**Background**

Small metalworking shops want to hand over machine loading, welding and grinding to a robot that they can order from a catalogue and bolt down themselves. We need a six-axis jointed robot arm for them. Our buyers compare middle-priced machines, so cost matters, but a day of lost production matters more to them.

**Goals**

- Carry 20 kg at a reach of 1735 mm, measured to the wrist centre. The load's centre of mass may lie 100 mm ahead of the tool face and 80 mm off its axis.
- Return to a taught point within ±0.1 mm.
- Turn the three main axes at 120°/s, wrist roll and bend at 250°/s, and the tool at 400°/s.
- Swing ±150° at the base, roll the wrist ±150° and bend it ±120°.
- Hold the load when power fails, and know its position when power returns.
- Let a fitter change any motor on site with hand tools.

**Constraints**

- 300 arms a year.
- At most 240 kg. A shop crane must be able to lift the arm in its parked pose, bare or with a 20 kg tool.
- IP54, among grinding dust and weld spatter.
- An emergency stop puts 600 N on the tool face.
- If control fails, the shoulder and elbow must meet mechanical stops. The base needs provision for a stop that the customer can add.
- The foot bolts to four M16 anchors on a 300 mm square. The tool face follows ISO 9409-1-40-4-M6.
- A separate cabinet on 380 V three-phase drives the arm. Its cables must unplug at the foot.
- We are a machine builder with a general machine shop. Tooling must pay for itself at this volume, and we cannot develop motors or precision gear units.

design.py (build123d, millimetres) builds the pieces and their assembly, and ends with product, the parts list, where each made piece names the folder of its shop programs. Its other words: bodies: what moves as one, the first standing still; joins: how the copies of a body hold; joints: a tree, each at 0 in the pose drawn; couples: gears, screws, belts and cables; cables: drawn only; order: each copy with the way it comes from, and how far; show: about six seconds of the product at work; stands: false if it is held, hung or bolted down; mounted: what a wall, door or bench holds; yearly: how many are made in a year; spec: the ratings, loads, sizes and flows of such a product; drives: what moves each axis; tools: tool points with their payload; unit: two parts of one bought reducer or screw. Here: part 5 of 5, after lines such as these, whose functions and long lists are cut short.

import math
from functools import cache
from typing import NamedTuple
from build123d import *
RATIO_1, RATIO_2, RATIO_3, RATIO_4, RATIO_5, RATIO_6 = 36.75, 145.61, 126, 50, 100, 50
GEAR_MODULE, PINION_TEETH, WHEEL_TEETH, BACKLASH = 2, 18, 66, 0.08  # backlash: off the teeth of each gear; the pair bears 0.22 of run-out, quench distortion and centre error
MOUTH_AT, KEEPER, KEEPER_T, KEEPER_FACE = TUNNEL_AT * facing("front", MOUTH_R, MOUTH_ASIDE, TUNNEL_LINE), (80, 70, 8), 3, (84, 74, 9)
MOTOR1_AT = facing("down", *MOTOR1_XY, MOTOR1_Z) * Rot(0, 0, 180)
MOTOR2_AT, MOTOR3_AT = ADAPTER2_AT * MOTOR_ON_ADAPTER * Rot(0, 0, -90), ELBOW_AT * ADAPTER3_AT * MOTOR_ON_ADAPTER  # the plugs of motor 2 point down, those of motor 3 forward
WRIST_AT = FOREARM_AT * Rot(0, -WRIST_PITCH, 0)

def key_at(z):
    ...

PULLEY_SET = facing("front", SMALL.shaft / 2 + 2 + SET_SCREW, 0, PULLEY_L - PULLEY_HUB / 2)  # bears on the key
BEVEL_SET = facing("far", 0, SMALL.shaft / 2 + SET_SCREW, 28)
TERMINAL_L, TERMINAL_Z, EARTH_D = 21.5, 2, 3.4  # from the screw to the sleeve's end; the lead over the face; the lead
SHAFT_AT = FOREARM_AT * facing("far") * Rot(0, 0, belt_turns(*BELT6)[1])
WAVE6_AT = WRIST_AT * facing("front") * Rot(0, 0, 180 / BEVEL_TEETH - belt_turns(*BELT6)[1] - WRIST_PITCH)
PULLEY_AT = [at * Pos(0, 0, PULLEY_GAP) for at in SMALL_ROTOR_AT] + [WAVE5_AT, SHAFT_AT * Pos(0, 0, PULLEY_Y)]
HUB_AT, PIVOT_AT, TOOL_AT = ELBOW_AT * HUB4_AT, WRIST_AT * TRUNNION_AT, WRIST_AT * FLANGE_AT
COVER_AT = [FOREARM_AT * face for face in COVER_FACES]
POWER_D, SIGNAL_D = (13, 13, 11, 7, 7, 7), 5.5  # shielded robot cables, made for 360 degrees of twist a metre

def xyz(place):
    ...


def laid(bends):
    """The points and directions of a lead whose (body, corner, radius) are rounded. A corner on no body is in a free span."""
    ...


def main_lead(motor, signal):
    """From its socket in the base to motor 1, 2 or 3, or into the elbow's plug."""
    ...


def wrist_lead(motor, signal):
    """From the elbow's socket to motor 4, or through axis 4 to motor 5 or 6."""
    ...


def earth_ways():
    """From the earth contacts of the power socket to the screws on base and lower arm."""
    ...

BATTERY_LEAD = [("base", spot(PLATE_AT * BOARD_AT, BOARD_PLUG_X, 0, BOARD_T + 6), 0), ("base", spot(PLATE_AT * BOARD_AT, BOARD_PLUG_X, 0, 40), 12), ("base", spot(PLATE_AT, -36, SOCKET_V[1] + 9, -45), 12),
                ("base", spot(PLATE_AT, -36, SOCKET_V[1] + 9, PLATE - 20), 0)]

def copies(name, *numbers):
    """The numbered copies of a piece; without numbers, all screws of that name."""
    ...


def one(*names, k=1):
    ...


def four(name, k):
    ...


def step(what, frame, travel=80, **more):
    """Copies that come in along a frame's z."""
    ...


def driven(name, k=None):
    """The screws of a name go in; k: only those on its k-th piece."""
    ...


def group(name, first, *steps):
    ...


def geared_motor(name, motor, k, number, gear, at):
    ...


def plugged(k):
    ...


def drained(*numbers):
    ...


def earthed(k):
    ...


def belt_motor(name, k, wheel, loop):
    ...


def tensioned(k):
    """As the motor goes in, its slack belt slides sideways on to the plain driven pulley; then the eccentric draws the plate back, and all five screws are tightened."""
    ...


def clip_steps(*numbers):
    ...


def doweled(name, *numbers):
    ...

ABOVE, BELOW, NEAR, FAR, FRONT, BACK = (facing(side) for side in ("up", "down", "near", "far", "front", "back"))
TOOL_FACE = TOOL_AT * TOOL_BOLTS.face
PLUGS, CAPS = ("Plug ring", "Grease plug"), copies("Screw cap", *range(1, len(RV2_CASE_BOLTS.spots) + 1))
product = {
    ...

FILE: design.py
    "couples": [
        {"follows": "centre gear", "drive": "axis 1", "ratio": -RATIO_1, "between": one("Waist reducer input", "Waist reducer carrier"), "unit": True},
        {"follows": "rotor 1", "drive": "centre gear", "ratio": -WHEEL_TEETH / PINION_TEETH, "between": one("Pinion", "Centre gear")},
        {"follows": "rotor 2", "drive": "axis 2", "ratio": RATIO_2, "between": one("Shoulder reducer input", "Shoulder reducer carrier"), "unit": True},
        {"follows": "rotor 3", "drive": "axis 3", "ratio": -RATIO_3, "between": one("Elbow reducer input", "Elbow reducer carrier"), "unit": True},
        {"follows": "wave 4", "drive": "axis 4", "ratio": -RATIO_4, "between": one("Roll reducer input", "Roll reducer output"), "unit": True},
        {"follows": "rotor 4", "drive": "wave 4", "between": one("Roll motor pulley", "Roll pulley"), "belt": "Roll belt-1"},
        {"follows": "wave 5", "drive": "axis 5", "ratio": -RATIO_5, "between": one("Pitch reducer input", "Pitch reducer output"), "unit": True},
        {"follows": "rotor 5", "drive": "wave 5", "between": one("Wrist pulley", "Driven pulley"), "belt": "Pitch belt-1"},
        {"follows": "wave 6", "drive": "axis 6", "ratio": -RATIO_6, "between": one("Flange reducer input", "Flange reducer output"), "unit": True},
        {"follows": "cross shaft", "drive": "wave 6", "ratio": -1, "between": copies("Mitre gear", 1, 2)},
        # This belt runs on the forearm, so pitching the wrist turns the flange by a fiftieth as much, which the controller takes out; a couple has one drive only
        {"follows": "rotor 6", "drive": "cross shaft", "between": one("Wrist pulley", "Driven pulley", k=2), "belt": "Flange belt-1"},
    ],
    # Each rating is the lesser of the reducer's own and the motor's through the gearing.
    "drives": [
        {"joint": "axis 1", "by": one("Main motor stator", "Main motor rotor"), "rated": 960, "peak": 2450, "speed": 135, "brake": True},
        {"joint": "axis 2", "by": one("Main motor stator", "Main motor rotor", k=2), "rated": 1180, "peak": 3060, "speed": 135, "brake": True},
        {"joint": "axis 3", "by": one("Elbow motor stator", "Elbow motor rotor"), "rated": 412, "peak": 1029, "speed": 135, "brake": True},
        {"joint": "axis 4", "by": one("Wrist motor stator", "Wrist motor rotor"), "rated": 71, "peak": 214, "speed": 300, "brake": True},
        {"joint": "axis 5", "by": one("Wrist motor stator", "Wrist motor rotor", k=2), "rated": 67, "peak": 157, "speed": 300, "brake": True},
        {"joint": "axis 6", "by": one("Wrist motor stator", "Wrist motor rotor", k=3), "rated": 25, "peak": 56, "speed": 500, "brake": True, "with": "axis 5"},
    ],
    "tools": [{"on": "Tool flange-1", "at": xyz(TOOL_FACE), "payload_kg": 20}],
    # The control cabinet holds the mains breaker, the six servo drives with their overcurrent trips, the fused 24 V supply, the brake relays and the two-channel stop circuit,
    # which ramps the drives down at their peak torque and then cuts them and the brakes' supply. Rails:
    #   380 V three-phase from drives 1 to 6, by Power socket-1 and one shielded power lead each (U, V, W, earth and a brake pair):
    #     motors 1 and 2: 7 A, 21 A peak, 2.5 mm2, and motor 3: 4 A, 12 A peak, 1.5 mm2, on nine 40 A poles; motors 4 to 6: 1.2 A, 3.6 A peak, 0.5 mm2, on nine 10 A poles. The earths go to the socket's frame.
    #   24 V from the brake relays, by seven 10 A poles and the same leads: brakes 1 and 2 take 1 A each, brake 3 0.6 A, brakes 4 to 6 0.3 A each.
    #   5 V, 0.15 A each, from the drives' encoder inputs, by Socket-1 and one shielded lead each (supply, data, battery and the winding's thermal protector).
    #   3.6 V, 0.3 mA, from the cell on the battery board, by the battery lead to Socket-1 and on through the encoder leads.
    #   Earth, from Power socket-1: by the power leads to each motor and the link that it is screwed to, and by two 2.5 mm2 leads to screws of their own on base and lower arm.
    # The six leads of motors 4 to 6 are parted at Elbow plug-1 and Elbow socket-1, on 42 poles.
    "cables": [{"d": SIGNAL_D if signal else POWER_D[motor], "finish": "black rubber", "through": laid(lead(motor, signal))}
               for lead, motors in ((main_lead, range(6)), (wrist_lead, range(3, 6))) for motor in motors for signal in (0, 1)]
    + [{"d": 3.5, "finish": "black rubber", "through": laid(BATTERY_LEAD)}] + [{"d": EARTH_D, "finish": "green plastic", "through": laid(lead)} for lead in earth_ways()],
    # Both harnesses come ready made, and are pulled in before the clips, covers and plates go on: the main one down through axis 1, with keeper and grommet threaded on, its contacts then clicked
    # into the sockets; the wrist's in through the hole of its socket, one motor plug after the other. The gear rooms are greased last, until fresh grease shows at the drain. The order has no step for either
    "order": [
        {"put": ["Base-1"]}, *doweled("Reducer dowel", 1), *earthed(1), step("Blanking plug-5", ABOVE, 15),
        group("waist gear", one("Waist reducer carrier", "Waist reducer case", "Waist reducer input"), step("Waist O-ring-1", ABOVE, 30), step("Centre gear-1", ABOVE, 20), driven("Centre gear screw"),
              *drained(5)),
        group("holder", "Seal holder-1", step("Tube seal-1", BELOW, 20), step("Tube O-ring-1", ABOVE, 20)),
        group("turret", "Turret-1", step("Cable tube-1", BELOW, 130), step("Pinion bearing-1", ABOVE, 40), *doweled("Reducer dowel", 4, 5), step("@waist gear", BELOW, 130), driven("Drum screw"),
              step("@holder", BELOW, 30), driven("Tube screw"), *plugged(1), *plugged(2), *drained(1)),
        step("@turret", ABOVE, 60), driven("Deck screw"),
        group("seat", "Motor seat-1", step("Pinion seal-1", ABOVE, 30), step("Seat O-ring-1", BELOW, 20)), step("@seat", ABOVE, 30), driven("Seat screw"),
        geared_motor("motor 1", "Main", 1, 1, "Pinion-1", MOTOR1_AT), step("@motor 1", ABOVE, 130), driven("Waist motor screw"),
        group("shoulder gear", one("Shoulder reducer case", "Shoulder reducer carrier"), step("Shoulder O-ring-1", FAR, 50)), step("@shoulder gear", NEAR, 80), driven("Shoulder case screw"), step(CAPS, NEAR, 10),
        group("shoulder stop", "Shoulder stop core-1", step("Shoulder stop buffer-1", FAR, 40)),
        group("arm", "Lower arm-1", *doweled("Reducer dowel", 2, 3), *drained(2, 3), step(copies("Outlet O-ring", 1, 2), FAR, 20), step(copies("Lid gasket", 1, 2), FAR, 20), step(copies("Arm lid", 1, 2), FAR, 20),
              driven("Lid screw"), step("@shoulder stop", FAR, 40), step(copies("Stop buffer", 1, 2), FAR, 20), step(copies("Stop core", 1, 2), FAR, 50),
              driven("Shoulder buffer screw"), driven("Buffer screw"), *earthed(2)),
        step("@arm", NEAR, 60), driven("Shoulder carrier screw"), step("Arm root cover-1", NEAR, 70),
        group("shoulder adapter", "Shoulder adapter-1", step("Main motor seal-1", NEAR, 20), step("Shoulder adapter O-ring-1", NEAR, 20)), step("@shoulder adapter", FAR, 30), driven("Shoulder adapter screw"),
        geared_motor("motor 2", "Main", 2, 2, "Shoulder reducer input-1", MOTOR2_AT), step("@motor 2", FAR, 120), driven("Shoulder motor screw"),
        group("elbow gear", one("Elbow reducer case", "Elbow reducer carrier"), step("Elbow O-ring-1", FAR, 50)),
        group("roll gear", one("Roll reducer housing", "Roll reducer output", "Roll reducer input"), step("Roll pulley-1", BACK, 20), driven("Roll pulley screw")),
        group("collar", "Roll collar-1", step("Roll seal-1", FRONT, 20), *doweled("Elbow dowel", 3)), group("hub", "Roll hub-1", *doweled("Elbow dowel", 4), *doweled("Forearm dowel", 1)),
        belt_motor("motor 4", 1, "Roll motor pulley-1", "Roll belt-1"),
        group("elbow", "Elbow housing-1", *doweled("Elbow dowel", 1, 2), step("@elbow gear", NEAR, 70), driven("Elbow case screw"), step("@roll gear", FRONT, 90), step("@collar", FRONT, 40), driven("Collar screw"),
              step("@hub", FRONT, 50), driven("Hub screw"), step("Cable sleeve-1", FRONT, 150), driven("Sleeve screw"),
              {"put": ["@motor 4"], "path": [[-40, 0, 0], [0, 0, -25], [-160, 0, 0]]}, *tensioned(1), *plugged(3), step(four("Blanking plug", 1), ABOVE, 15)),
        step("@elbow", FAR, 60), driven("Elbow carrier screw"), step("Arm top cover-1", NEAR, 70),
        group("elbow adapter", "Elbow adapter-1", step("Elbow motor seal-1", NEAR, 20), step("Elbow adapter O-ring-1", NEAR, 20)), step("@elbow adapter", FAR, 90), driven("Elbow adapter screw"),
        geared_motor("motor 3", "Elbow", 1, 3, "Elbow reducer input-1", MOTOR3_AT), step("@motor 3", FAR, 150), driven("Elbow motor screw"),
        group("cross shaft", "Cross shaft-1", step(one("Shaft bearing inner ring", "Shaft bearing outer ring"), NEAR, 40), step(one("Shaft bearing inner ring", "Shaft bearing outer ring", k=2), FAR, 50)),
        group("retainer", "Bearing retainer-1", step("Cross shaft seal-1", FAR, 20)),
        group("trunnion", "Trunnion-1", step("Trunnion O-ring-1", NEAR, 20), step("@cross shaft", FAR, 70), step("Retainer O-ring-1", FAR, 40), step("@retainer", FAR, 40), driven("Retainer screw"),
              step("Shim-1", NEAR, 30), step(copies("Key", 1, 2), SHAFT_AT * key_at(0), 10), step("Mitre gear-1", NEAR, 30), step("Set screw-6", SHAFT_AT * BEVEL_SET, 10)),
        group("flange gear", one("Flange reducer housing", "Flange reducer output", "Flange reducer input"), step("Flange O-ring-1", WRIST_AT * BACK, 60), step("Shim-2", WRIST_AT * BACK, 30),
              step("Key-3", WAVE6_AT * key_at(0), 10), step("Mitre gear-2", WRIST_AT * BACK, 30), step("Set screw-7", WAVE6_AT * BEVEL_SET, 10)),
        group("wrist body", "Wrist body-1", step("Pitch O-ring-1", NEAR, 20), *doweled("Wrist dowel", 2, 3), *plugged(4), *drained(4)), group("flange", "Tool flange-1", *doweled("Wrist dowel", 4)),
        belt_motor("motor 5", 2, "Wrist pulley-1", "Pitch belt-1"), belt_motor("motor 6", 3, "Wrist pulley-2", "Flange belt-1"),
        group("forearm", "Forearm-1", *doweled("Wrist dowel", 1), step(one("Pitch bearing outer ring", "Pitch bearing inner ring"), FAR, 40), step("@wrist body", FRONT, 130),
              step(one("Pitch reducer housing", "Pitch reducer output", "Pitch reducer input"), NEAR, 60), driven("Pitch case screw"), driven("Pitch output screw"),
              step("@trunnion", FAR, 80), driven("Trunnion screw"), step("@flange gear", TOOL_AT, 80), driven("Flange case screw"), step("@flange", TOOL_AT, 20), driven("Flange screw"),
              step("Driven pulley-1", NEAR, 30), step("Set screw-4", PULLEY_AT[3] * PULLEY_SET, 10), step("Driven pulley-2", FAR, 30), step("Set screw-5", PULLEY_AT[4] * PULLEY_SET, 10),
              step("@motor 5", NEAR, 150), *tensioned(2), step("@motor 6", FAR, 150), *tensioned(3)),
        step("@forearm", FRONT, 40), *[{"put": four("Forearm screw", k), "path": [[40, 0, 0], [0, 0, z]]} for k, z in ((1, 120), (2, -120))],
        step("Elbow socket gasket-1", FAR, 20), step("Elbow socket-1", FAR, 30), driven("Elbow socket screw"),
        {"put": one("Wrist clip", "Wrist clip liner"), "path": [[0, 10, 0], [0, 0, -15], [0, 90, 0]]}, step("Clip washer-8", FAR, 100), driven("Wrist clip screw"),
        group("roll clip", "Roll bracket-1", step(one("Wrist clip", "Wrist clip liner", k=2), ABOVE, 30), step("Clip washer-9", ABOVE, 30), driven("Bracket clip screw", 2)),
        step("@roll clip", BACK, 60), driven("Roll bracket screw"),
        group("elbow plug", "Elbow plug-1", step("Cable gland-1", FAR, 20)), step("@elbow plug", FAR, 30), step("Harness bracket-1", FAR, 30), driven("Harness bracket screw"),
        step("Cable grommet-1", MOUTH_AT, 40), step("Grommet keeper-1", MOUTH_AT, 25), driven("Keeper screw"),
        *clip_steps(1, 2, 3, 4, 5, 6, 7), driven("Lid clip screw"), driven("Turret clip screw"), driven("Base clip screw"), driven("Bracket clip screw", 1),
        *[s for k, at in enumerate(COVER_AT, 1) for s in (step(f"Wrist gasket-{k}", at, 30), step(f"Wrist cover-{k}", at, 30), driven("Wrist cover screw", k))],
        step("Elbow gasket-1", BACK, 20), step("Elbow cover-1", BACK, 20), driven("Elbow cover screw"),
        group("panel", "Connector plate-1", step(copies("Standoff", 1, 2, 3, 4), FRONT, 20), step(copies("Socket gasket", 1, 2), BACK, 20), step(one("Power socket", "Socket"), BACK, 40), driven("Socket screw"),
              step("Battery board-1", FRONT, 20), driven("Board screw")),
        step("Connector gasket-1", BACK, 40), step("@panel", BACK, 60), driven("Panel screw"),
        step("Floor gasket-1", BELOW, 20), step("Floor plate-1", BELOW, 20), driven("Floor screw"),
    ],
    "show": [
        {"move": {"axis 1": -50, "axis 2": 38, "axis 3": 5, "axis 5": -59.5}, "seconds": 1.1},
        {"move": {"axis 2": 50, "axis 3": 2, "axis 5": -44.5}, "seconds": 0.5},
        {"move": {"axis 1": -20, "axis 2": 10, "axis 3": 25, "axis 4": -90, "axis 5": 60, "axis 6": 180}, "seconds": 1},
        {"move": {"axis 1": 55, "axis 2": 30, "axis 3": 12, "axis 4": 90, "axis 5": 70, "axis 6": -180}, "seconds": 1.2},
        {"move": {"axis 2": 48, "axis 3": 4, "axis 4": 0, "axis 5": -48.5, "axis 6": 90}, "seconds": 1},
        {"move": {"axis 1": 0, "axis 2": 0, "axis 3": 0, "axis 5": 0, "axis 6": 0}, "seconds": 1.2},
    ],
    "stands": False,
    "mounted": ["Base-1"],
    "spec": {"grams": 206000, "volts": 380, "ip": 54, "mates": [["Tool flange-1", "PCD 40"], ["Base-1", "holes 300"]],
             "loads": [{"on": "Tool flange-1", "newtons": 600, "way": [0, 0, -1]}]},  # the payload at 3 g, as in an emergency stop
}
